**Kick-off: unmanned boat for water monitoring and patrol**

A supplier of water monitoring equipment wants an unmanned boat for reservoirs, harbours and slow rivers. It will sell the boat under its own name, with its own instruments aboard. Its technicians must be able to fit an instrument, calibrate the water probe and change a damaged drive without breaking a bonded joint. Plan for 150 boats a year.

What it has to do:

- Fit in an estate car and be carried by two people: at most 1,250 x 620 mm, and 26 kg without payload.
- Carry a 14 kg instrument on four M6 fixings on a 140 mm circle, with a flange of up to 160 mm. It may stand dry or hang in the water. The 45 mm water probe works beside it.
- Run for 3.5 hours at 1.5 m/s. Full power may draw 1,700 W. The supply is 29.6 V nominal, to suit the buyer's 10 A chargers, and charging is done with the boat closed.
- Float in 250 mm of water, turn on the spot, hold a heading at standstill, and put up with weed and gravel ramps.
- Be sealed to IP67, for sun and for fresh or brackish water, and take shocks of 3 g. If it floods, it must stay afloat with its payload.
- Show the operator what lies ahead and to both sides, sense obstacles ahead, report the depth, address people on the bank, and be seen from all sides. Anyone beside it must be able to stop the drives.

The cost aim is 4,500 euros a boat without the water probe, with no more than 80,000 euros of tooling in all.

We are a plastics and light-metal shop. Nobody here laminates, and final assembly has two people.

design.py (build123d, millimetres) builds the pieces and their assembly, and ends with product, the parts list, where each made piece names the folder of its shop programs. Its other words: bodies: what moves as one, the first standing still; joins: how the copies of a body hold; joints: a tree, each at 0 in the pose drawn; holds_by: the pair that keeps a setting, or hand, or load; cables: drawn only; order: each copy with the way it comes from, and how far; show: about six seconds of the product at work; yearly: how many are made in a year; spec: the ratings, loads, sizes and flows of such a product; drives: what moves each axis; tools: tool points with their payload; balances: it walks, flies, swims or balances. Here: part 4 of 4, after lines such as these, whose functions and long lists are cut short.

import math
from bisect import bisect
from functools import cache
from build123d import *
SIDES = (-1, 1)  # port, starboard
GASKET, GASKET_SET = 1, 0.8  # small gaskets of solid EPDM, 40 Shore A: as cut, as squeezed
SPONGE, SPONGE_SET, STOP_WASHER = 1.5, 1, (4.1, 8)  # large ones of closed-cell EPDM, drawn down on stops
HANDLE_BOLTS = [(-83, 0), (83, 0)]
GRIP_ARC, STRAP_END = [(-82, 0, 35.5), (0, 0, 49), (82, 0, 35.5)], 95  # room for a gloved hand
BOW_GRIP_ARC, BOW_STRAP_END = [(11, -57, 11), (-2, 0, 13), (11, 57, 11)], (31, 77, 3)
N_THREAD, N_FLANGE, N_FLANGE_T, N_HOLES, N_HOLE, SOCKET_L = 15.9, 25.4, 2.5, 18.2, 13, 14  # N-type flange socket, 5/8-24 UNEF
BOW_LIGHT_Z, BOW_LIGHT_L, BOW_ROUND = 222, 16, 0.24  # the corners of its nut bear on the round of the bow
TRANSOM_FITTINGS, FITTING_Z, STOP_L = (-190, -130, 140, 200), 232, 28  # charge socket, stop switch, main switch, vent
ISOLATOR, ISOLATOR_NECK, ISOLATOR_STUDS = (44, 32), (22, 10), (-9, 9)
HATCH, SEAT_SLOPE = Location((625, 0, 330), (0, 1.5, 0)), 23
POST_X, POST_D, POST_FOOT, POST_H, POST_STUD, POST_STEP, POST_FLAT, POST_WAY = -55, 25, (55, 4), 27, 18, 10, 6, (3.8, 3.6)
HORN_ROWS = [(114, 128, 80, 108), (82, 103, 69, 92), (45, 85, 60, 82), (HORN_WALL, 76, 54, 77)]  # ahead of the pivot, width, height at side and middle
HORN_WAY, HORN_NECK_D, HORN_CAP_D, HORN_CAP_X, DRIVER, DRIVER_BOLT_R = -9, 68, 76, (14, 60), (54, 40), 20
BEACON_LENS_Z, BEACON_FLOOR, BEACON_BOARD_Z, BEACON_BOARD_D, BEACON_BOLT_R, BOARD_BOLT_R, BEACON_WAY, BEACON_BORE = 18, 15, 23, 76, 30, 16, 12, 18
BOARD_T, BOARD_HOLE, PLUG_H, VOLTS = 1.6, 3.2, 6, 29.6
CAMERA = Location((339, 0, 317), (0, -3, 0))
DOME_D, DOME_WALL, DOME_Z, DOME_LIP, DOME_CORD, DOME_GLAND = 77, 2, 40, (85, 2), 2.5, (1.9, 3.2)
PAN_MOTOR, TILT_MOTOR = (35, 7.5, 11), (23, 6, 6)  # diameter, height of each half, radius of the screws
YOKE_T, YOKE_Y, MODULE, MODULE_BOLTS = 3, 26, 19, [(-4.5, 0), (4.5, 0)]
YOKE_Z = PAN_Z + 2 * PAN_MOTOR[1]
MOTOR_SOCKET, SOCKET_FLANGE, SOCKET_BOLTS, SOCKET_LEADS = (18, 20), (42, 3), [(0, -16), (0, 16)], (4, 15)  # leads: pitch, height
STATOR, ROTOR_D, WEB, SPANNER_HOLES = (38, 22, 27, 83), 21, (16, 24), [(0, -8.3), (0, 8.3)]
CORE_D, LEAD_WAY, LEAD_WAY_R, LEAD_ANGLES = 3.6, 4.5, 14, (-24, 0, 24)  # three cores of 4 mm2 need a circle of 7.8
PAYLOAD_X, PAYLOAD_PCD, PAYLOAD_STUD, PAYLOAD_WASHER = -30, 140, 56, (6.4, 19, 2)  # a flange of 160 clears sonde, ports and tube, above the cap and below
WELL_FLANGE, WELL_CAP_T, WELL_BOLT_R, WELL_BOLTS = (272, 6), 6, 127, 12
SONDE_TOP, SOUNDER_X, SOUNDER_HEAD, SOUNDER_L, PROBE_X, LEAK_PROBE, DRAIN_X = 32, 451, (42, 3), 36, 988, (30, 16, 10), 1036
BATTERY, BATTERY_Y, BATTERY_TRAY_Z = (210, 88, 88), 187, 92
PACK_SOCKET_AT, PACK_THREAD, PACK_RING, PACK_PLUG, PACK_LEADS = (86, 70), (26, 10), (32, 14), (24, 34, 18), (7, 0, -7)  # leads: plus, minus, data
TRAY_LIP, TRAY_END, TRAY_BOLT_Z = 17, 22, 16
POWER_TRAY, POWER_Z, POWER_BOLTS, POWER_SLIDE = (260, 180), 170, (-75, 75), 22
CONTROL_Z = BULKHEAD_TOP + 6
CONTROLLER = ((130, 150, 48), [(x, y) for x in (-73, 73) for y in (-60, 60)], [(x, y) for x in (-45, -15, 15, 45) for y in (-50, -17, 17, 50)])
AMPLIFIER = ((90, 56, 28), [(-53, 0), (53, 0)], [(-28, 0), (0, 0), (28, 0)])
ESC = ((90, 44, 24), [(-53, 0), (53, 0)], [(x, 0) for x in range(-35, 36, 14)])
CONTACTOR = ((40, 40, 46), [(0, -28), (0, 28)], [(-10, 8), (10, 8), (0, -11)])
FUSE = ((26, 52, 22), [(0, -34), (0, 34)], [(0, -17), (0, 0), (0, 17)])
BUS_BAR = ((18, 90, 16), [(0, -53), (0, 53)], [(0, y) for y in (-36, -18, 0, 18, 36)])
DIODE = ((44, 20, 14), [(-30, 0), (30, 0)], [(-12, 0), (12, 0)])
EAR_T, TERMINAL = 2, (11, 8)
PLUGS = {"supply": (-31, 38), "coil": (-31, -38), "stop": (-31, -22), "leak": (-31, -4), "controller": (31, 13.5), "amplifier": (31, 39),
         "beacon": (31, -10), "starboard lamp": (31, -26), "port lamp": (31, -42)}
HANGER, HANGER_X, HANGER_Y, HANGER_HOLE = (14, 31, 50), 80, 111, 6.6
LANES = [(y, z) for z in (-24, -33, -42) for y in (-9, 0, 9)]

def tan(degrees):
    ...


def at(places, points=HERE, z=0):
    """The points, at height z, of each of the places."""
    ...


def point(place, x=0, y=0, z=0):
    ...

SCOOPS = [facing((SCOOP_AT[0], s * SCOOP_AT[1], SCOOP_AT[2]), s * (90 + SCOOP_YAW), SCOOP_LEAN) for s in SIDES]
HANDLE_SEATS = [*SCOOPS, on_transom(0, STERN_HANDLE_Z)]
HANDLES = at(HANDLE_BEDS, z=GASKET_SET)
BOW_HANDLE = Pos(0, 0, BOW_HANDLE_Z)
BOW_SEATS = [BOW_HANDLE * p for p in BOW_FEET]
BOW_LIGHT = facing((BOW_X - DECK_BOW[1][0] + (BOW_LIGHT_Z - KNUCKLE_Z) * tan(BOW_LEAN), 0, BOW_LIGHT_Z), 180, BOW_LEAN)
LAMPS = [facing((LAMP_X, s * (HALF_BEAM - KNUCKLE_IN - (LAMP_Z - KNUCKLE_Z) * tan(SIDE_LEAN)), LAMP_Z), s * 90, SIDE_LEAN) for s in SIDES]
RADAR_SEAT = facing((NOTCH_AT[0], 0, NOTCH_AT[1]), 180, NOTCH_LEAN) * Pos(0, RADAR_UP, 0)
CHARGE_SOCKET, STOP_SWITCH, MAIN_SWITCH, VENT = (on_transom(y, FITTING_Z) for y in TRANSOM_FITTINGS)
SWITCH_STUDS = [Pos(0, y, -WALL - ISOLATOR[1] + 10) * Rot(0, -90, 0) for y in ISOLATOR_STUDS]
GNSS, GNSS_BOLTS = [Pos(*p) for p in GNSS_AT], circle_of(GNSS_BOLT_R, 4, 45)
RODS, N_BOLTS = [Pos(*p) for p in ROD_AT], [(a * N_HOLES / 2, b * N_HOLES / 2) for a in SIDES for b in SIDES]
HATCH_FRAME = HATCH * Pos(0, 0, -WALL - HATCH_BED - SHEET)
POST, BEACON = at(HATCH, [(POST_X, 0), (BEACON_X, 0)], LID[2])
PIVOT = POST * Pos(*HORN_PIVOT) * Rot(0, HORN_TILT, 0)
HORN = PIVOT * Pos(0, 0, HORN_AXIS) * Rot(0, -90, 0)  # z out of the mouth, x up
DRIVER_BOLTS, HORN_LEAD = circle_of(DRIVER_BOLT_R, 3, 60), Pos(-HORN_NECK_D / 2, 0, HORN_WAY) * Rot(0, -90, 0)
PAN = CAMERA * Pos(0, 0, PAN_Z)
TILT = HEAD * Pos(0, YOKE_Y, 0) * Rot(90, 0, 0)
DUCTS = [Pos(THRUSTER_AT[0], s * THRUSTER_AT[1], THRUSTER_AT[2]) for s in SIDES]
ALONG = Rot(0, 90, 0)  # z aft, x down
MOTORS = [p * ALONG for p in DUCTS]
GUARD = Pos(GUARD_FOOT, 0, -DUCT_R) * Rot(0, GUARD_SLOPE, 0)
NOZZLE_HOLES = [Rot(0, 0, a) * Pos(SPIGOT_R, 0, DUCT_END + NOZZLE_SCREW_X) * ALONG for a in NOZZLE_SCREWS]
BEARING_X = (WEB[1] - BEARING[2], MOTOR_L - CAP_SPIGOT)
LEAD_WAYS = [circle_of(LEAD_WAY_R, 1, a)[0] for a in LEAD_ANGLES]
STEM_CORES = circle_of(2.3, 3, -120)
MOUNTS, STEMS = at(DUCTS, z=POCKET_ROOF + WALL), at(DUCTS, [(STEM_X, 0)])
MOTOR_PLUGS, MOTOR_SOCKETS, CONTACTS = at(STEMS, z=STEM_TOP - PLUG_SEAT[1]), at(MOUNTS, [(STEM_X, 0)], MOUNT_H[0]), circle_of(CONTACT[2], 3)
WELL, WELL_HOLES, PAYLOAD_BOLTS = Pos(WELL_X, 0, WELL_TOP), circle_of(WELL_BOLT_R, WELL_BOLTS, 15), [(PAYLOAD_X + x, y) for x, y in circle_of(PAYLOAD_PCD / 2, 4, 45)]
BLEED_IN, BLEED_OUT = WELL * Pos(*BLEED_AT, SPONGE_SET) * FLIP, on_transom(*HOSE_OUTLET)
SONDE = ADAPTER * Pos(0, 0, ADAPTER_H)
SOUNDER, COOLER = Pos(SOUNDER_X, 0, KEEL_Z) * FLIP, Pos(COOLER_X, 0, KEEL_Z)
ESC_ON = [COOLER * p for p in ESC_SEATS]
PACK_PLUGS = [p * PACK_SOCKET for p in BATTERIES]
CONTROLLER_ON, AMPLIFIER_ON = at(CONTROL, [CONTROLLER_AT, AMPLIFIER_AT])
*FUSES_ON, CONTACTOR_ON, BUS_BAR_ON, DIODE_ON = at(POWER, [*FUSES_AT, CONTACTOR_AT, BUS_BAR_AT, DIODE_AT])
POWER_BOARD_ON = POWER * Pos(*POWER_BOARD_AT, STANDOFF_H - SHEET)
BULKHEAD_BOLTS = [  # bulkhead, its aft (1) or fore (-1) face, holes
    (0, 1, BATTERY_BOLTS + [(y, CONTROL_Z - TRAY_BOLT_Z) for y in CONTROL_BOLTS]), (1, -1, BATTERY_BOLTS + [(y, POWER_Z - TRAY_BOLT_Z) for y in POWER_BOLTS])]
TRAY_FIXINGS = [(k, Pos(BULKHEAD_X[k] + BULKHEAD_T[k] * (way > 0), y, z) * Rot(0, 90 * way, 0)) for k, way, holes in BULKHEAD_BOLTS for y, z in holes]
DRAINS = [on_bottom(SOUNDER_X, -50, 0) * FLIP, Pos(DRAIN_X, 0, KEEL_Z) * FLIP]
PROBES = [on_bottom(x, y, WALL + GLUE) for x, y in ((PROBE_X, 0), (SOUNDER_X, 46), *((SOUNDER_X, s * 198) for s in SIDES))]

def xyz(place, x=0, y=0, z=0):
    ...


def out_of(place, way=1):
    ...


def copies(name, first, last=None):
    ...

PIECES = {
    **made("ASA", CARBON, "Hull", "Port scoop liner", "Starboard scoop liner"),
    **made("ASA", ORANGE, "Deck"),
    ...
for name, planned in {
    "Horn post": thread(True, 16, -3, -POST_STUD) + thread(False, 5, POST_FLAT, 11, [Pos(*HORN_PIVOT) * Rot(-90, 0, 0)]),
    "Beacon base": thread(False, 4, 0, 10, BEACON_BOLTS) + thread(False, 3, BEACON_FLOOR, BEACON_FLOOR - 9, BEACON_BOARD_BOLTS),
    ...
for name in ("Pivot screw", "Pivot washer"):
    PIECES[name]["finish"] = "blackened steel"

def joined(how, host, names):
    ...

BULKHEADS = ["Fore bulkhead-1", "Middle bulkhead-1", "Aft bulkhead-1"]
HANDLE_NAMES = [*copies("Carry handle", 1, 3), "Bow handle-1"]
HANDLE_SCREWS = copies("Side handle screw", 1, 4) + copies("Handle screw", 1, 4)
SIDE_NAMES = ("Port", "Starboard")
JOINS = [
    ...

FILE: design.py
    *joined("glue", BULKHEADS[0], copies("Foam chock", 1, 2)),
    *joined("glue", BULKHEADS[1], copies("Foam chock", 3, 4) + copies("Wing foam", 1, 2)),
    *joined("glue", BULKHEADS[2], copies("Wing foam", 1, 2) + copies("Stern foam", 1, 2)),
    *joined("glue", "Deck-1", ["Port scoop liner-1", "Starboard scoop liner-1", "Hatch frame-1", "Radar hood-1"]),
    *joined("glue", "Hatch frame-1", copies("Cable hanger", 1, 4) + copies("Frame shim", 1, 6)),
    *[[f"Antenna rod-{n}", f"Antenna foot-{n}", "glue"] for n in (1, 2, 3)],
    ["Bow bumper-1", "Fender-1", "glue"], ["Well flange-1", "Well tube-1", "glue"], ["Well collar-1", "Well tube-1", "glue"], ["Sonde adapter-1", "Well cap-1", "glue"],
    ["Horn reflector-1", "Horn bell-1", "glue"], ["Beacon lens-1", "Beacon base-1", "glue"], ["Dome ring-1", "Camera collar-1", "glue"],
    *joined("clamp", "Bleed hose-1", copies("Hose fitting", 1, 2)),
    *joined("press", "Hatch frame-1", copies("Hatch nut", 1, 6)),
    *joined("press", "Controller tray-1", copies("Unit nut", 1, 6)),
    *joined("press", "Power tray-1", copies("Unit nut", 7, 18) + copies("Standoff", 1, 4)),
    # All threaded inserts are knurled and melted in hot, not pressed
    *joined("press", "Well flange-1", copies("Well insert", 1, WELL_BOLTS)),
    *[[f"Bulkhead insert-{n}", BULKHEADS[k], "press"] for n, (k, _) in enumerate(TRAY_FIXINGS, 1)],
    *[j for n, handle in enumerate(HANDLE_NAMES, 1) for j in joined("press", handle, copies("Handle insert", 2 * n - 1, 2 * n))],
    *[j for n in (1, 2) for j in (
        *joined("press", f"Lamp bezel-{n}", copies("Bezel insert", 2 * n - 1, 2 * n)),
        *joined("press", f"Thruster mount-{n}", copies("Mount insert", 4 * n - 3, 4 * n) + copies("Socket insert", 2 * n - 1, 2 * n)),
        *joined("press", f"Motor shaft-{n}", copies("Bearing inner ring", 2 * n - 1, 2 * n) + copies("Drive pin", n)),
        *joined("press", f"Motor tail-{n}", copies("Shaft seal", 2 * n - 1, 2 * n)),
        # The straps are bonded under the tray, and close on top of the pack by hook and loop, not by a knot
        *joined("glue", f"Battery tray-{n}", copies("Battery strap", 2 * n - 1, 2 * n)),
        *joined("tie", f"Battery pack-{n}", copies("Battery strap", 2 * n - 1, 2 * n)),
        [f"Bearing outer ring-{2 * n - 1}", f"Motor tube-{n}", "glue"], *joined("glue", f"Cable stem-{n}", [f"Potting resin-{n}", f"Thruster plug-{n}"]),
        [f"Thruster stator-{n}", f"Motor tube-{n}", "glue"], [f"Thruster rotor-{n}", f"Motor shaft-{n}", "glue"])],
]

ABOVE, BELOW, AHEAD, ASTERN = [0, 0, 1], [0, 0, -1], [-1, 0, 0], [1, 0, 0]


def put(names, way=None, travel=30, **more):
    return {"put": [names] if isinstance(names, str) else names, **({"from": way, "travel": travel} if way else {}), **more}


def group(name, *steps):
    return {"group": name, "steps": list(steps)}


def thruster_steps(n):
    side, bearing = SIDE_NAMES[n - 1], lambda k: copies("Bearing inner ring", k) + copies("Bearing outer ring", k)
    return [
        group(f"rotor {n}", put(f"Motor shaft-{n}"), put(f"Thruster rotor-{n}", AHEAD, 80), put(bearing(2 * n - 1), AHEAD), put(bearing(2 * n), ASTERN, 80)),
        group(f"stem {n}", put(f"Cable stem-{n}"), put(f"Stem O-ring-{n}", BELOW), *[put(name, ABOVE) for name in copies("Plug O-ring", 2 * n - 1, 2 * n)]),
        group(f"nose {n}", put(f"Motor nose-{n}"), put(f"Motor O-ring-{2 * n - 1}", ASTERN)),
        group(f"tail {n}", put(f"Motor tail-{n}"), *[put(name, AHEAD, 40) for name in copies("Shaft seal", 2 * n - 1, 2 * n)], put(f"Motor O-ring-{2 * n}", AHEAD)),
        # The leads are drawn through web, nose and stem as these go on; the motor is potted and leak-tested before it meets the duct.
        group(f"motor {n}", put(f"Motor tube-{n}"), put(f"Thruster stator-{n}", ASTERN, 100), put(f"@rotor {n}", ASTERN, 100), put(f"@tail {n}", ASTERN, 80),
              put(f"@nose {n}", AHEAD), put(copies("Nose screw", 2 * n - 1, 2 * n), AHEAD, 70), put(f"@stem {n}", ABOVE, 40), put(f"Potting resin-{n}", in_place="poured"),
              put(f"Thruster plug-{n}", ABOVE), put(f"Thrust washer-{n}", ASTERN, 50), put(f"Drive pin-{n}", ABOVE, 40)),
        group(f"mount {n}", put(f"Thruster mount-{n}"), put(copies("Mount insert", 4 * n - 3, 4 * n), BELOW), put(copies("Socket insert", 2 * n - 1, 2 * n), ABOVE),
              put(f"Thruster socket-{n}", ABOVE), put(copies("Socket screw", 2 * n - 1, 2 * n), ABOVE)),
        # The nose screws get their last turn after the pylon screw, with the stem in the middle of the fork.
        group(f"thruster {n}", put(f"Thruster duct-{n}"), put(f"@motor {n}", AHEAD, 260), put(f"Pylon screw-{n}", ABOVE),
              put(f"{side} propeller-1", ASTERN, 50), put(f"Shaft washer-{n}", ASTERN), put(f"Shaft nut-{n}", ASTERN), put(f"Nozzle-{n}", ASTERN, 50),
              *[put(f"Nozzle screw-{3 * n - 2 + k}", out_of(ALONG * p)) for k, p in enumerate(NOZZLE_HOLES)],
              put(f"Weed guard-{n}", out_of(GUARD, -1), 80),
              *[put(copies("Guard screw", 4 * n - 2 + s, 4 * n - 1 + s), [0, s, 0]) for s in SIDES],
              *[put(copies("Guard nut", 4 * n - 2 + s, 4 * n - 1 + s), path=[[0, -8 * s, 0], [-50, 0, 35], [0, 0, 50]]) for s in SIDES])]


def fixings(name, k, *heights):
    """The screws or inserts of bulkhead k, or only those at these heights."""
    chosen = [f"{name}-{n}" for n, (j, p) in enumerate(TRAY_FIXINGS, 1) if j == k and (not heights or round(p.position.Z) in heights)]
    return put(chosen, [BULKHEAD_BOLTS[k][1], 0, 0], 12)


ORDER = [
    *[group(name, put(BULKHEADS[k]), fixings("Bulkhead insert", k)) for k, name in enumerate(("fore bulkhead", "middle bulkhead"))],
    # The frame is built on the bench, so that trays and wing blocks set the spacing of the bulkheads.
    group("frame", put("@middle bulkhead"), put(copies("Battery tray", 1, 2), AHEAD), put("@fore bulkhead", AHEAD), *[fixings("Tray screw", k, BATTERY_TRAY_Z + TRAY_BOLT_Z) for k in (0, 1)],
          put(copies("Foam chock", 1, 4), ABOVE, 80), put(copies("Wing foam", 1, 2), ASTERN), put(BULKHEADS[2], ASTERN), put(copies("Stern foam", 1, 2), ASTERN)),
    group("well", put("Well flange-1"), put(copies("Well insert", 1, WELL_BOLTS), ABOVE), put("Well tube-1", BELOW), put("Well collar-1", BELOW)),
    *[group(f"stud {n}", put(f"Payload stud-{n}"), put(f"Payload nut-{n + 4}", BELOW), put(f"Payload washer-{n + 4}", ABOVE, 40)) for n in range(1, 5)],
    group("well cap", put("Well cap-1"), put(["Sonde adapter-1", "Blanking plug-1"], ABOVE), put(["Fitting nut M16-5", "Hose fitting-2"], BELOW, 40), put("Fitting nut M12-5", ABOVE),
          *[put(f"@stud {n}", BELOW, 50) for n in range(1, 5)], put(copies("Payload washer", 1, 4), ABOVE), put(copies("Payload nut", 1, 4), ABOVE)),
    group("sonde", put("Water quality sonde-1"), put("Sonde O-ring-1", BELOW, 150)),
    *thruster_steps(1), *thruster_steps(2),
    group("controls", put("Controller tray-1"), put(copies("Unit nut", 1, 6), BELOW), put(["Main controller-1", "Amplifier-1"], ABOVE), put(copies("Unit screw", 1, 6), ABOVE, 70)),
    group("power", put("Power tray-1"), put(copies("Unit nut", 7, 18) + copies("Standoff", 1, 4), BELOW),
          put(["Charge fuse-1", "Main fuse-1", "Drive fuse-1", "Contactor-1", "Bus bar-1", "Charge diode-1", "Power board-1"], ABOVE), put(copies("Unit screw", 7, 18) + copies("Board screw", 1, 4), ABOVE, 70)),
    *[group(f"handle {n}", put(name), *[put(f"Handle insert-{k}", out_of((at(HANDLES, HANDLE_BOLTS) + BOW_SEATS)[k - 1], -1)) for k in (2 * n - 1, 2 * n)])
      for n, name in enumerate(HANDLE_NAMES, 1)],
    *[group(f"lamp {n}", put(f"Lamp bezel-{n}"), put(copies("Bezel insert", 2 * n - 1, 2 * n), out_of(p, -1)), put(f"{SIDE_NAMES[n - 1]} lamp-1", out_of(p, -1))) for n, p in enumerate(LAMPS, 1)],
    group("hatch frame", put("Hatch frame-1"), put(copies("Hatch nut", 1, 6), out_of(HATCH, -1)), put(copies("Cable hanger", 1, 4), out_of(HATCH, -1)),
          put(copies("Frame shim", 1, 6), out_of(HATCH))),
    group("camera head", put(["Tilt stator-1", "Tilt rotor-1"]), put("Camera cradle-1", out_of(TILT)), put(copies("Gimbal screw", 11, 12), out_of(TILT)),
          put("Camera module-1", out_of(TILT)), put(copies("Gimbal screw", 13, 14), out_of(CAMERA))),
    group("gimbal", put("Camera base-1"), put(["Pan stator-1", "Pan rotor-1"], out_of(CAMERA)), put(copies("Gimbal screw", 1, 4), out_of(CAMERA, -1)), put("Camera yoke-1", out_of(CAMERA)),
          put(copies("Gimbal screw", 7, 10), out_of(CAMERA), 45), put("@camera head", out_of(CAMERA), 40), put(copies("Gimbal screw", 5, 6), out_of(TILT, -1), 45)),
    group("deck", put("Deck-1"), put("@hatch frame", out_of(HATCH, -1), 170),
          *[put(f"{side} scoop liner-1", out_of(p), 80) for side, p in zip(SIDE_NAMES, SCOOPS)],
          *[step for n, p in enumerate(HANDLE_SEATS, 1) for step in
            (put(copies("Handle gasket", 2 * n - 1, 2 * n), out_of(p), 80), put(f"@handle {n}", out_of(p), 80), put(f"Handle plate-{n}", out_of(p, -1)),
             put(HANDLE_SCREWS[2 * n - 2:2 * n], out_of(p, -1)))],
          put("Bow light-1", out_of(BOW_LIGHT)), put("Fitting nut M12-6", out_of(BOW_LIGHT, -1)),
          put(copies("Handle O-ring", 1, 2), AHEAD, 60), put("@handle 4", AHEAD, 60),
          *[step for n, p in enumerate(BOW_SEATS, 1) for step in (put(f"Handle washer-{n}", out_of(p, -1)), put(HANDLE_SCREWS[5 + n], out_of(p, -1)))],
          *[step for n, p in enumerate(LAMPS, 1) for step in
            (put(f"Lamp gasket-{n}", out_of(p)), put(f"@lamp {n}", out_of(p)), put(copies("Fitting screw", 2 * n - 1, 2 * n), out_of(p, -1)))],
          put("Radar gasket-1", out_of(RADAR_SEAT), 70), put("Radar-1", out_of(RADAR_SEAT), 70), put(copies("Fitting screw", 5, 6), out_of(RADAR_SEAT, -1)), put("Radar hood-1", ABOVE),
          put(copies("Flange O-ring", 1, 2) + copies("Socket gasket", 1, 3), ABOVE), put(copies("Positioning antenna", 1, 2) + copies("Antenna socket", 1, 3), ABOVE, 50),
          put(copies("Antenna screw", 1, 20), ABOVE, 50), put(copies("Socket plate", 1, 3), BELOW), put(copies("Antenna nut", 1, 20), BELOW),
          put(["Stop switch-1", "Charge socket-1", "Vent-1", "Hose fitting-1"], out_of(VENT), 50), put([*copies("Fitting nut M16", 2, 3), *copies("Fitting nut M12", 3, 4), "Main switch-1"], out_of(VENT, -1), 40),
          put("Switch nut-1", out_of(VENT), 40),
          *[put(names, out_of(CAMERA)) for names in ("Camera gasket-1", copies("Stop washer", 1, 4), "@gimbal")],
          *[put(name, out_of(CAMERA), 90) for name in ("Camera gasket-2", copies("Stop washer", 5, 8), "Dome window-1", "Dome O-ring-1", "Camera collar-1")],
          put(copies("Camera screw", 1, 4), out_of(CAMERA, -1)), put("Dome ring-1", out_of(CAMERA), 70)),
    group("horn", put("Horn bell-1"), put("Horn driver-1", out_of(HORN, -1)), put(copies("Driver screw", 1, 3), out_of(HORN), 130), put("Horn reflector-1", out_of(HORN), 100),
          put("Horn cap-1", out_of(HORN, -1), 40), put("Horn cap screw-1", out_of(HORN, -1), 40)),
    group("beacon", put("Beacon base-1"), *[put(names, out_of(HATCH)) for names in (copies("Board spacer", 1, 3), "Beacon board-1", copies("Spacer screw", 1, 3), "Beacon lens-1")]),
    group("hatch", put("Hatch lid-1"), put("Hatch seal-1", out_of(HATCH, -1)), put(["Post O-ring-1", "Beacon O-ring-1"], out_of(HATCH)),
          put("Horn post-1", out_of(HATCH)), put("Post washer-1", out_of(HATCH, -1)), put("Fitting nut M16-4", out_of(HATCH, -1)), put("@beacon", out_of(HATCH)), put(copies("Beacon screw", 1, 3), out_of(HATCH, -1)),
          put("Wire seal-1", out_of(HATCH)), put("@horn", out_of(HATCH), 120), put("Post jaw-1", [0, -1, 0]), put("Pivot washer-1", [0, -1, 0]), put("Pivot screw-1", [0, -1, 0])),

    put("Hull-1"),
    put(["Port keel shoe-1", "Starboard keel shoe-1", "Keel skid-1"], BELOW, 100), put("Stem guard-1", AHEAD),
    put(["Echo sounder-1", *copies("Drain plug", 2)], BELOW, 50), put("Drain plug-1", out_of(DRAINS[0])), put("Fitting nut M12-1", out_of(DRAINS[0], -1)),
    put(["Fitting nut M16-1", "Fitting nut M12-2", *copies("Leak probe", 1, 4), *copies("Deck pin", 1, 4)], ABOVE, 180),
    put("Cooling plate-1", BELOW, 100), put(copies("Cooler screw", 1, 4), BELOW), put(copies("Cooler washer", 1, 4), ABOVE), put(copies("Cooler nut", 1, 4), ABOVE),
    *[put(f"Speed controller-{n}", path=[[0, 5 * s, 0], [0, 0, 140]]) for n, s in enumerate(SIDES, 1)],  # on thermal paste
    put(copies("Cooler screw", 5, 6), [0, -1, 0]), put(copies("Cooler nut", 5, 6), [0, 1, 0]),
    # The sockets' leads are plugged to the speed controllers in the open hull, and stay so when a thruster is changed.
    *[put(name, ABOVE, 180) for name in ("@mount 1", "@mount 2", "@well", "@frame")], put("Bow foam-1", in_place="poured"),
    put("Well gasket-1", ABOVE, 100), put(copies("Stop washer", 9, 8 + WELL_BOLTS), ABOVE, 100), put("@well cap", ABOVE, 100), put(copies("Well screw", 1, WELL_BOLTS), ABOVE, 100),
    put("@power", path=[[-POWER_SLIDE, 0, 0], [0, 0, 120]]), put("@controls", ABOVE, 60), fixings("Tray screw", 0, CONTROL_Z - TRAY_BOLT_Z), fixings("Tray screw", 1, POWER_Z - TRAY_BOLT_Z),
    put(copies("Battery pack", 1, 2), ABOVE, 160), put(copies("Battery strap", 1, 4), in_place="tied"),
    put("@deck", ABOVE, 100), put("Fender-1", in_place="wound"), put("Bow bumper-1", AHEAD, 220),  # the fender is pushed on along the flange and butted
    put("Bleed hose-1", in_place="threaded"), put("@sonde", ABOVE, 330), put("Sonde nut-1", ABOVE, 200),
    put("@thruster 1", BELOW, 100), put("@thruster 2", BELOW, 100), put(copies("Thruster screw", 1, 8), BELOW, 100),
    *[put(f"Pack plug-{n}", path=[[0, -20 * s, 0], [0, 0, 40], [0, -50 * s, 0], [0, 0, 200]]) for n, s in enumerate(SIDES, 1)],  # until now all wiring is dead
    put("@hatch", out_of(HATCH), 100), put(copies("Hatch knob", 1, 6), out_of(HATCH), 40),
    *[put([f"Antenna foot-{n}", f"Antenna rod-{n}"], ABOVE) for n in (1, 2, 3)],
]


def cable(d, colour, *corners, bodies=("hull", "hull")):
    """A cable along the corners, bent round each at 3.3 diameters; its last stretch is on the second body."""
    corners = [Vector(p) for p in corners]
    ways = [(b - a).normalized() for a, b in zip(corners, corners[1:])]
    stops = [(corners[0], ways[0])]
    for corner, before, after in zip(corners[1:], ways, ways[1:]):
        back = max(3.3 * d * tan(before.get_angle(after) / 2), 1)
        stops += [(corner - before * back, before), (corner + after * back, after)]
    stops.append((corners[-1], ways[-1]))
    return {"d": d, "finish": f"{colour} rubber",
            "through": [[bodies[k >= len(stops) - 2], [round(v, 2) for v in p], [round(v, 4) for v in way]] for k, (p, way) in enumerate(stops)]}


def terminals(place, kind):
    return [point(place, x, y, kind[0][2] + TERMINAL[1]) for x, y in kind[2]]


def leave(end, z):
    return [end, (end.X, end.Y, z)]


def enter(end, z):
    return leave(end, z)[::-1]


def over(start, end, z):
    return [*leave(start, z), *enter(end, z)]


def lane(side, k, aft=HANGER_X + 35, fore=-HANGER_X - 70):
    """The way forward through a hole of the cable hangers."""
    y, z = LANES[k]
    return [point(HATCH_FRAME, x, side * (HANGER_Y + y), z) for x in (aft, fore)]


def pole(pack, k):
    return point(PACK_PLUGS[pack], PACK_LEADS[k], PACK_PLUG[1] / 2, PACK_RING[1] + PACK_PLUG[2] / 2)


def beside_tray(end, z):
    """From a speed controller outward, and up between power tray and wing block."""
    y = math.copysign(POWER_TRAY[1] / 2 + 7, end.Y)
    return [end, (end.X, y, end.Z), (end.X, y, z)]


def socket_lead(k, core):
    """From a speed controller, under the wing block, to the socket on the thruster's mount."""
    start, s = ESC_MOTOR[core][k], SIDES[k]
    end = point(MOTOR_SOCKETS[k], 0.5 - MOTOR_SOCKET[0] / 2, s * (1 - core) * SOCKET_LEADS[0], SOCKET_LEADS[1])
    return [start, (start.X, 62 * s, start.Z), (start.X, 62 * s, end.Z), (start.X, end.Y, end.Z), end]


def motor_lead(k, core):
    """From the plug, through stem, nose and web, to the winding."""
    return [point(MOTOR_PLUGS[k], *STEM_CORES[core]), point(STEMS[k], *STEM_CORES[core], -4 * (core == 1)),
            point(MOTORS[k], *LEAD_WAYS[core], WEB[0] - 7), point(MOTORS[k], *LEAD_WAYS[core], STATOR[2])]


def from_transom(place, y, z, aside=0):
    """From a fitting inboard, and forward over the power tray."""
    bend = point(place, 0, aside, -STOP_L - 13)
    return [point(place, 0, aside, -STOP_L), bend, (bend.X, y, z)]


def probe_lead(k, z=12, x=0):
    return [point(PROBES[k], x, z=LEAK_PROBE[2] + up) for up in (0, z)]


SOCKETS, BUS = terminals(CONTROLLER_ON, CONTROLLER), terminals(BUS_BAR_ON, BUS_BAR)
AUDIO_IN, AUDIO_SUPPLY, AUDIO_OUT = terminals(AMPLIFIER_ON, AMPLIFIER)
(CHARGE_WAY, PACKS_IN, PACKS_OUT), (FUSE_OUT, FUSE_IN, BOARD_WAY), (PORT_WAY, DRIVES_IN, STARBOARD_WAY) = (terminals(p, FUSE) for p in FUSES_ON)
CONTACT_OUT, CONTACT_IN, COIL = terminals(CONTACTOR_ON, CONTACTOR)
DIODE_OUT, DIODE_IN = terminals(DIODE_ON, DIODE)
SWITCH_OUT, SWITCH_IN = (point(MAIN_SWITCH * p, z=ISOLATOR[0] / 2 + TERMINAL[1]) for p in SWITCH_STUDS)
*ESC_MOTOR, ESC_PLUS, ESC_SIGNAL, ESC_MINUS = zip(*(terminals(p, ESC) for p in ESC_ON))
PLUG = {name: point(POWER_BOARD_ON, x, y, BOARD_T + PLUG_H) for name, (x, y) in PLUGS.items()}
ASIDE = Vector(0, 2.6, 0)  # two lugs on one stud
GIMBAL_WAYS = {"yoke": [(3.3, YOKE_Z), (3.3, YOKE_Z + 4), (YOKE_Y - 4, YOKE_Z + 4), (YOKE_Y - 4, DOME_Z - TILT_MOTOR[0] / 2)],
               "camera": [(-3.3, YOKE_Z), (-3.3, YOKE_Z + 4), (-YOKE_Y, YOKE_Z + 4), (-YOKE_Y, DOME_Z), (-MODULE / 2, DOME_Z)]}

# Rails
#   29.6 V, 54 A by the controller's cap on both drives (88 A without it): two packs, each with its own 50 A fuse > plugs > positive bus > main switch > 100 A fuse > contactor > a 50 A fuse for each
#     60 A speed controller; back by the bus bar. Branches 6 mm2, common leads 16 mm2. Plugs and sockets are both finger-safe; with the two plugs out, all wiring is dead.
#   29.6 V, 2 A: main switch > 5 A fuse at the tap > 1 mm2 > power board > amplifier and converters. With the main switch off, nothing draws.
#   33.6 V, 10 A: charge socket > 2.5 mm2 > ideal diode > 15 A fuse > positive bus. The diode keeps the socket's contacts dead. The packs are charged together, in the boat.
#   12 V, 2 A: power board > main controller, which feeds camera, gimbal motors, radar, bow light, echo sounder and sonde through their own cables.
#   12 V, 1 A: power board > beacon, lamps, and stop button > contactor coil; each has a switch on the board that the controller drives.
#   5 V, 1 A: power board > leak probe, and the controller's outputs.
# Loads and inputs
#   Thruster motors: three 4 mm2 thin-wall cores (27 A, 44 A peak) from each speed controller, by socket and plug through stem and nose; sensorless, no brake. Commands come by the signal leads.
#   Pan and tilt motors: drivers and encoders are built in; the camera cable ends at the slip ring, and three cores each go on to tilt motor and camera.
#   Charge: each pack reports current, charge and temperature by its CAN lead, and the power board divides the rail down for the controller. Four leak probes lie in parallel.
#   Stop button: breaks the coil circuit, so that both thrusters lose their supply. It also clears a latch on the power board and reports to the controller:
#     once it is released, the contactor stays open until the operator disarms and arms again.
#   Horn: from the amplifier. Antennas: five coaxial cables to the controller.
CABLES = [
    *[lead for k, s in enumerate(SIDES) for lead in (
        cable(5, "red", *leave(pole(k, 0), 240), (740, 112 * s, 240), *enter(PACKS_IN + ASIDE * s, 232)),
        cable(5, "black", *leave(pole(k, 1), 233), (740, 120 * s, 233), (800, 88 * s, 233), (870, 88 * s, 218), *enter(BUS[2 + 2 * s], 218)),
        cable(3, "grey", *leave(pole(k, 2), 246), (470, 120 * s, 246), *enter(SOCKETS[(5, 3)[k]], 250)),
        cable(5, "red", *beside_tray(ESC_PLUS[k], 226), (PORT_WAY.X + 20, 60 * s - 20, 226), *enter((PORT_WAY, STARBOARD_WAY)[k], 226)),
        cable(5, "black", *beside_tray(ESC_MINUS[k], 228), *enter(BUS[2 + s], 228)),
        *[cable(CORE_D, colour, *way(k, core)) for way in (socket_lead, motor_lead) for core, colour in enumerate(("blue", "yellow", "green"))],
        cable(3, "black", point(LAMPS[k], z=SPONGE_SET), point(LAMPS[k], z=-16), (985, 225 * s, 204), (985, 108 * s, 213), *enter(PLUG[f"{SIDE_NAMES[k].lower()} lamp"], 213)))],
    cable(7, "red", SWITCH_IN, (SWITCH_IN.X, PACKS_OUT.Y, SWITCH_IN.Z), *enter(PACKS_OUT, 246)),
    cable(7, "red", SWITCH_OUT, (SWITCH_OUT.X, FUSE_IN.Y + 4, SWITCH_OUT.Z), *enter(FUSE_IN, 240)),
    cable(7, "red", *over(FUSE_OUT, CONTACT_IN, 248)),
    cable(7, "red", *over(CONTACT_OUT, DRIVES_IN, 248)),
    cable(2.4, "red", *over(BOARD_WAY, PLUG["supply"] + ASIDE, 210)),
    cable(2.4, "black", *over(BUS[2] + ASIDE, PLUG["supply"] - ASIDE, 204)),
    cable(3.4, "red", *from_transom(CHARGE_SOCKET, DIODE_IN.Y, 232, 3), *enter(DIODE_IN, 232)),
    cable(3.4, "red", *leave(DIODE_OUT, 236), (DIODE_OUT.X, 8, 236), (850, 8, 236), *enter(CHARGE_WAY, 222)),
    cable(3.4, "black", *from_transom(CHARGE_SOCKET, 0, 222, -3), *enter(BUS[2] - ASIDE, 222)),
    cable(3, "black", *over(PLUG["coil"], COIL, 236)),
    cable(3, "black", *from_transom(STOP_SWITCH, -60, 212), *enter(PLUG["stop"], 212)),

    # The leak probes, one after the other
    *[cable(3, "black", *probe_lead(k), (SOUNDER_X + 15, 100 * s, 84), *probe_lead(1, 30, 5 * s + 5)[::-1]) for k, s in enumerate(SIDES, 2)],
    cable(3, "black", *probe_lead(1, 50, -8), (560, 130, 110), (690, 130, 110), (770, 48, 130), (940, 48, 130), *probe_lead(0, 60, -8)[::-1]),
    cable(3, "black", *probe_lead(0, 70), (PROBE_X - 63, -97, 130), (PROBE_X - 63, -97, 196), *enter(PLUG["leak"], 196)),

    # Along the starboard hangers: sonde, speed controllers, power board and antennas
    cable(5, "black", *leave(point(SONDE, z=SONDE_TOP), 262), *lane(1, 6, aft=-20), *enter(SOCKETS[14], 262)),
    cable(3, "grey", *beside_tray(ESC_SIGNAL[0], 256), *lane(1, 7), *enter(SOCKETS[15], 262)),
    cable(3, "grey", *beside_tray(ESC_SIGNAL[1], 256), *lane(1, 8), *enter(SOCKETS[11], 268)),
    cable(5, "black", *leave(point(RODS[0], z=GASKET_SET - SOCKET_L), 257), *lane(1, 3), *enter(SOCKETS[13], 272)),
    cable(6, "grey", *leave(PLUG["controller"], 248), *lane(1, 4), *enter(SOCKETS[10], 272)),
    cable(5, "black", *leave(point(RODS[2], z=GASKET_SET - SOCKET_L), 257), *lane(1, 5), *enter(SOCKETS[7], 276)),

    cable(5, "black", *leave(point(RODS[1], z=GASKET_SET - SOCKET_L), 280), *lane(1, 0), *enter(SOCKETS[9], 282)),
    cable(5, "black", *leave(point(GNSS[1], z=-SOCKET_L), 255), *lane(1, 1, aft=HANGER_X + 90), *enter(SOCKETS[6], 282)),

    # Forward: antenna, radar, echo sounder, audio, and the camera on both sides of its slip ring
    cable(5, "black", *over(point(GNSS[0], z=-SOCKET_L), SOCKETS[1], 272)),
    cable(4, "black", point(RADAR_SEAT, z=GASKET_SET), point(RADAR_SEAT, z=-30), *enter(SOCKETS[0], 256)),
    cable(3, "black", point(BOW_LIGHT, z=-BOW_LIGHT_L), point(BOW_LIGHT, z=-BOW_LIGHT_L - 14), *enter(SOCKETS[2], 256)),
    cable(5, "black", *over(point(SOUNDER, z=-SOUNDER_L), SOCKETS[12], 258)),
    cable(3, "grey", *over(SOCKETS[4], AUDIO_IN, 256)),
    cable(3, "black", *leave(SOCKETS[8], 262), point(PAN, 5, 0, -25), point(PAN, 5)),
    *[cable(1.1, colour, *(point(CAMERA, x, y, z) for y, z in way), bodies=("yoke", body))
      for body, way in GIMBAL_WAYS.items() for x, colour in ((-1.2, "red"), (0, "yellow"), (1.2, "black"))],

    # Along the port hangers: amplifier, and horn and beacon with a loop to lift the lid by
    cable(4, "red", *leave(PLUG["amplifier"], 244), *lane(-1, 7), *enter(AUDIO_SUPPLY, 262)),
    cable(3, "black", *leave(PLUG["beacon"], 240), *lane(-1, 6, fore=20), point(HATCH, 10, -30, -80), point(BEACON, z=-80), point(BEACON, z=BEACON_BOARD_Z - PLUG_H)),
    cable(2.5, "black", *leave(AUDIO_OUT, 250), *lane(-1, 6, aft=0)[::-1], point(HATCH, 0, 40, -80), point(POST, POST_WAY[0], 0, -80), point(POST, POST_WAY[0], 0, 22),
          point(HORN * HORN_LEAD, z=2), point(HORN, -DRIVER[0] / 2, 0, HORN_WAY), bodies=("hull", "horn")),
]

product = {
    "name": "Unmanned water monitoring boat",
    "yearly": 150,
    "pieces": PIECES,
    "bodies": {
        "hull": ["Hull-1"],
        **{f"{side.lower()} screw": [f"{side} propeller-1", *copies("Bearing inner ring", 2 * n - 1, 2 * n),
                                     *(f"{name}-{n}" for name in ("Motor shaft", "Thruster rotor", "Thrust washer", "Drive pin", "Shaft washer", "Shaft nut"))] for n, side in enumerate(SIDE_NAMES, 1)},
        "yoke": ["Pan rotor-1", "Camera yoke-1", "Tilt stator-1", *copies("Gimbal screw", 5, 10)],
        "camera": ["Tilt rotor-1", "Camera cradle-1", "Camera module-1", *copies("Gimbal screw", 11, 14)],
        "horn": ["Horn bell-1", "Horn reflector-1", "Horn cap-1", "Horn driver-1", "Horn cap screw-1", *copies("Driver screw", 1, 3)],
    },
    "joins": JOINS,
    "joints": [
        *[{"name": f"{side.lower()} propeller", "type": "hinge", "on": "hull", "moves": f"{side.lower()} screw", "at": xyz(p, BEARING_X[1]), "axis": [1, 0, 0]} for side, p in zip(SIDE_NAMES, DUCTS)],
        {"name": "camera pan", "type": "hinge", "on": "hull", "moves": "yoke", "at": xyz(PAN, z=PAN_MOTOR[1]), "axis": out_of(CAMERA), "range": [-180, 180]},
        {"name": "camera tilt", "type": "hinge", "on": "yoke", "moves": "camera", "at": xyz(TILT, z=TILT_MOTOR[1]), "axis": [0, 1, 0], "range": [-10, 80]},
        {"name": "horn tilt", "type": "hinge", "on": "hull", "moves": "horn", "at": xyz(PIVOT), "axis": [0, 1, 0], "range": [-10, 10], "holds_by": ["Horn post-1", "Horn bell-1"]},
    ],
    "drives": [
        *[{"joint": f"{side.lower()} propeller", "by": [f"Thruster stator-{n}", f"Thruster rotor-{n}"], "rated": 0.86, "peak": 1.5, "speed": 45000} for n, side in enumerate(SIDE_NAMES, 1)],
        {"joint": "camera pan", "by": ["Pan stator-1", "Pan rotor-1"], "rated": 0.03, "peak": 0.06, "speed": 60},
        {"joint": "camera tilt", "by": ["Tilt stator-1", "Tilt rotor-1"], "rated": 0.01, "peak": 0.02, "speed": 60},
    ],
    "tools": [{"on": "Well cap-1", "at": xyz(WELL, PAYLOAD_X, z=SPONGE_SET + WELL_CAP_T), "payload_kg": 14}],
    "balances": True,
    "cables": CABLES,
    "order": ORDER,
    "show": [
        {"move": {"port propeller": -1440, "starboard propeller": 1440, "camera pan": -70, "camera tilt": 20}, "seconds": 1.5, "steady": True},
        {"light": True, "seconds": 0.5},
        {"move": {"port propeller": -4320, "starboard propeller": 2880, "camera pan": 110, "camera tilt": 60, "horn tilt": 8}, "seconds": 3, "steady": True},
        {"move": {"port propeller": -2880, "starboard propeller": 1440, "camera pan": 0, "camera tilt": 0, "horn tilt": 0}, "seconds": 2, "steady": True},
    ],
    "spec": {"grams": 20000, "size": [1134, 550, 622], "volts": VOLTS, "watts": 1700, "ip": 67, "run_hours": 3.5, "use": "outdoor, wet", "rpm": 7500,
             "flows": [{"of": "air", "bar": 0.01, "in": xyz(BLEED_IN), "out": xyz(BLEED_OUT), "bore": 4}],  # the well's bleed
             # Boat and payload hang on both side handles, or the boat alone on one at an end; a hand leans on the horn.
             "loads": [{"on": "Carry handle-1", "newtons": 185, "way": ABOVE, "at": xyz(HANDLES[0], *GRIP_ARC[1])},
                       {"on": "Carry handle-3", "newtons": 230, "way": ASTERN, "at": xyz(HANDLES[2], *GRIP_ARC[1])},
                       {"on": "Bow handle-1", "newtons": 230, "way": AHEAD, "at": xyz(BOW_HANDLE, *BOW_GRIP_ARC[1])},
                       {"on": "Horn bell-1", "newtons": 100, "way": [0, 1, 0], "at": xyz(HORN, 0, -HORN_ROWS[2][1] / 2, HORN_ROWS[2][0])}]},
}
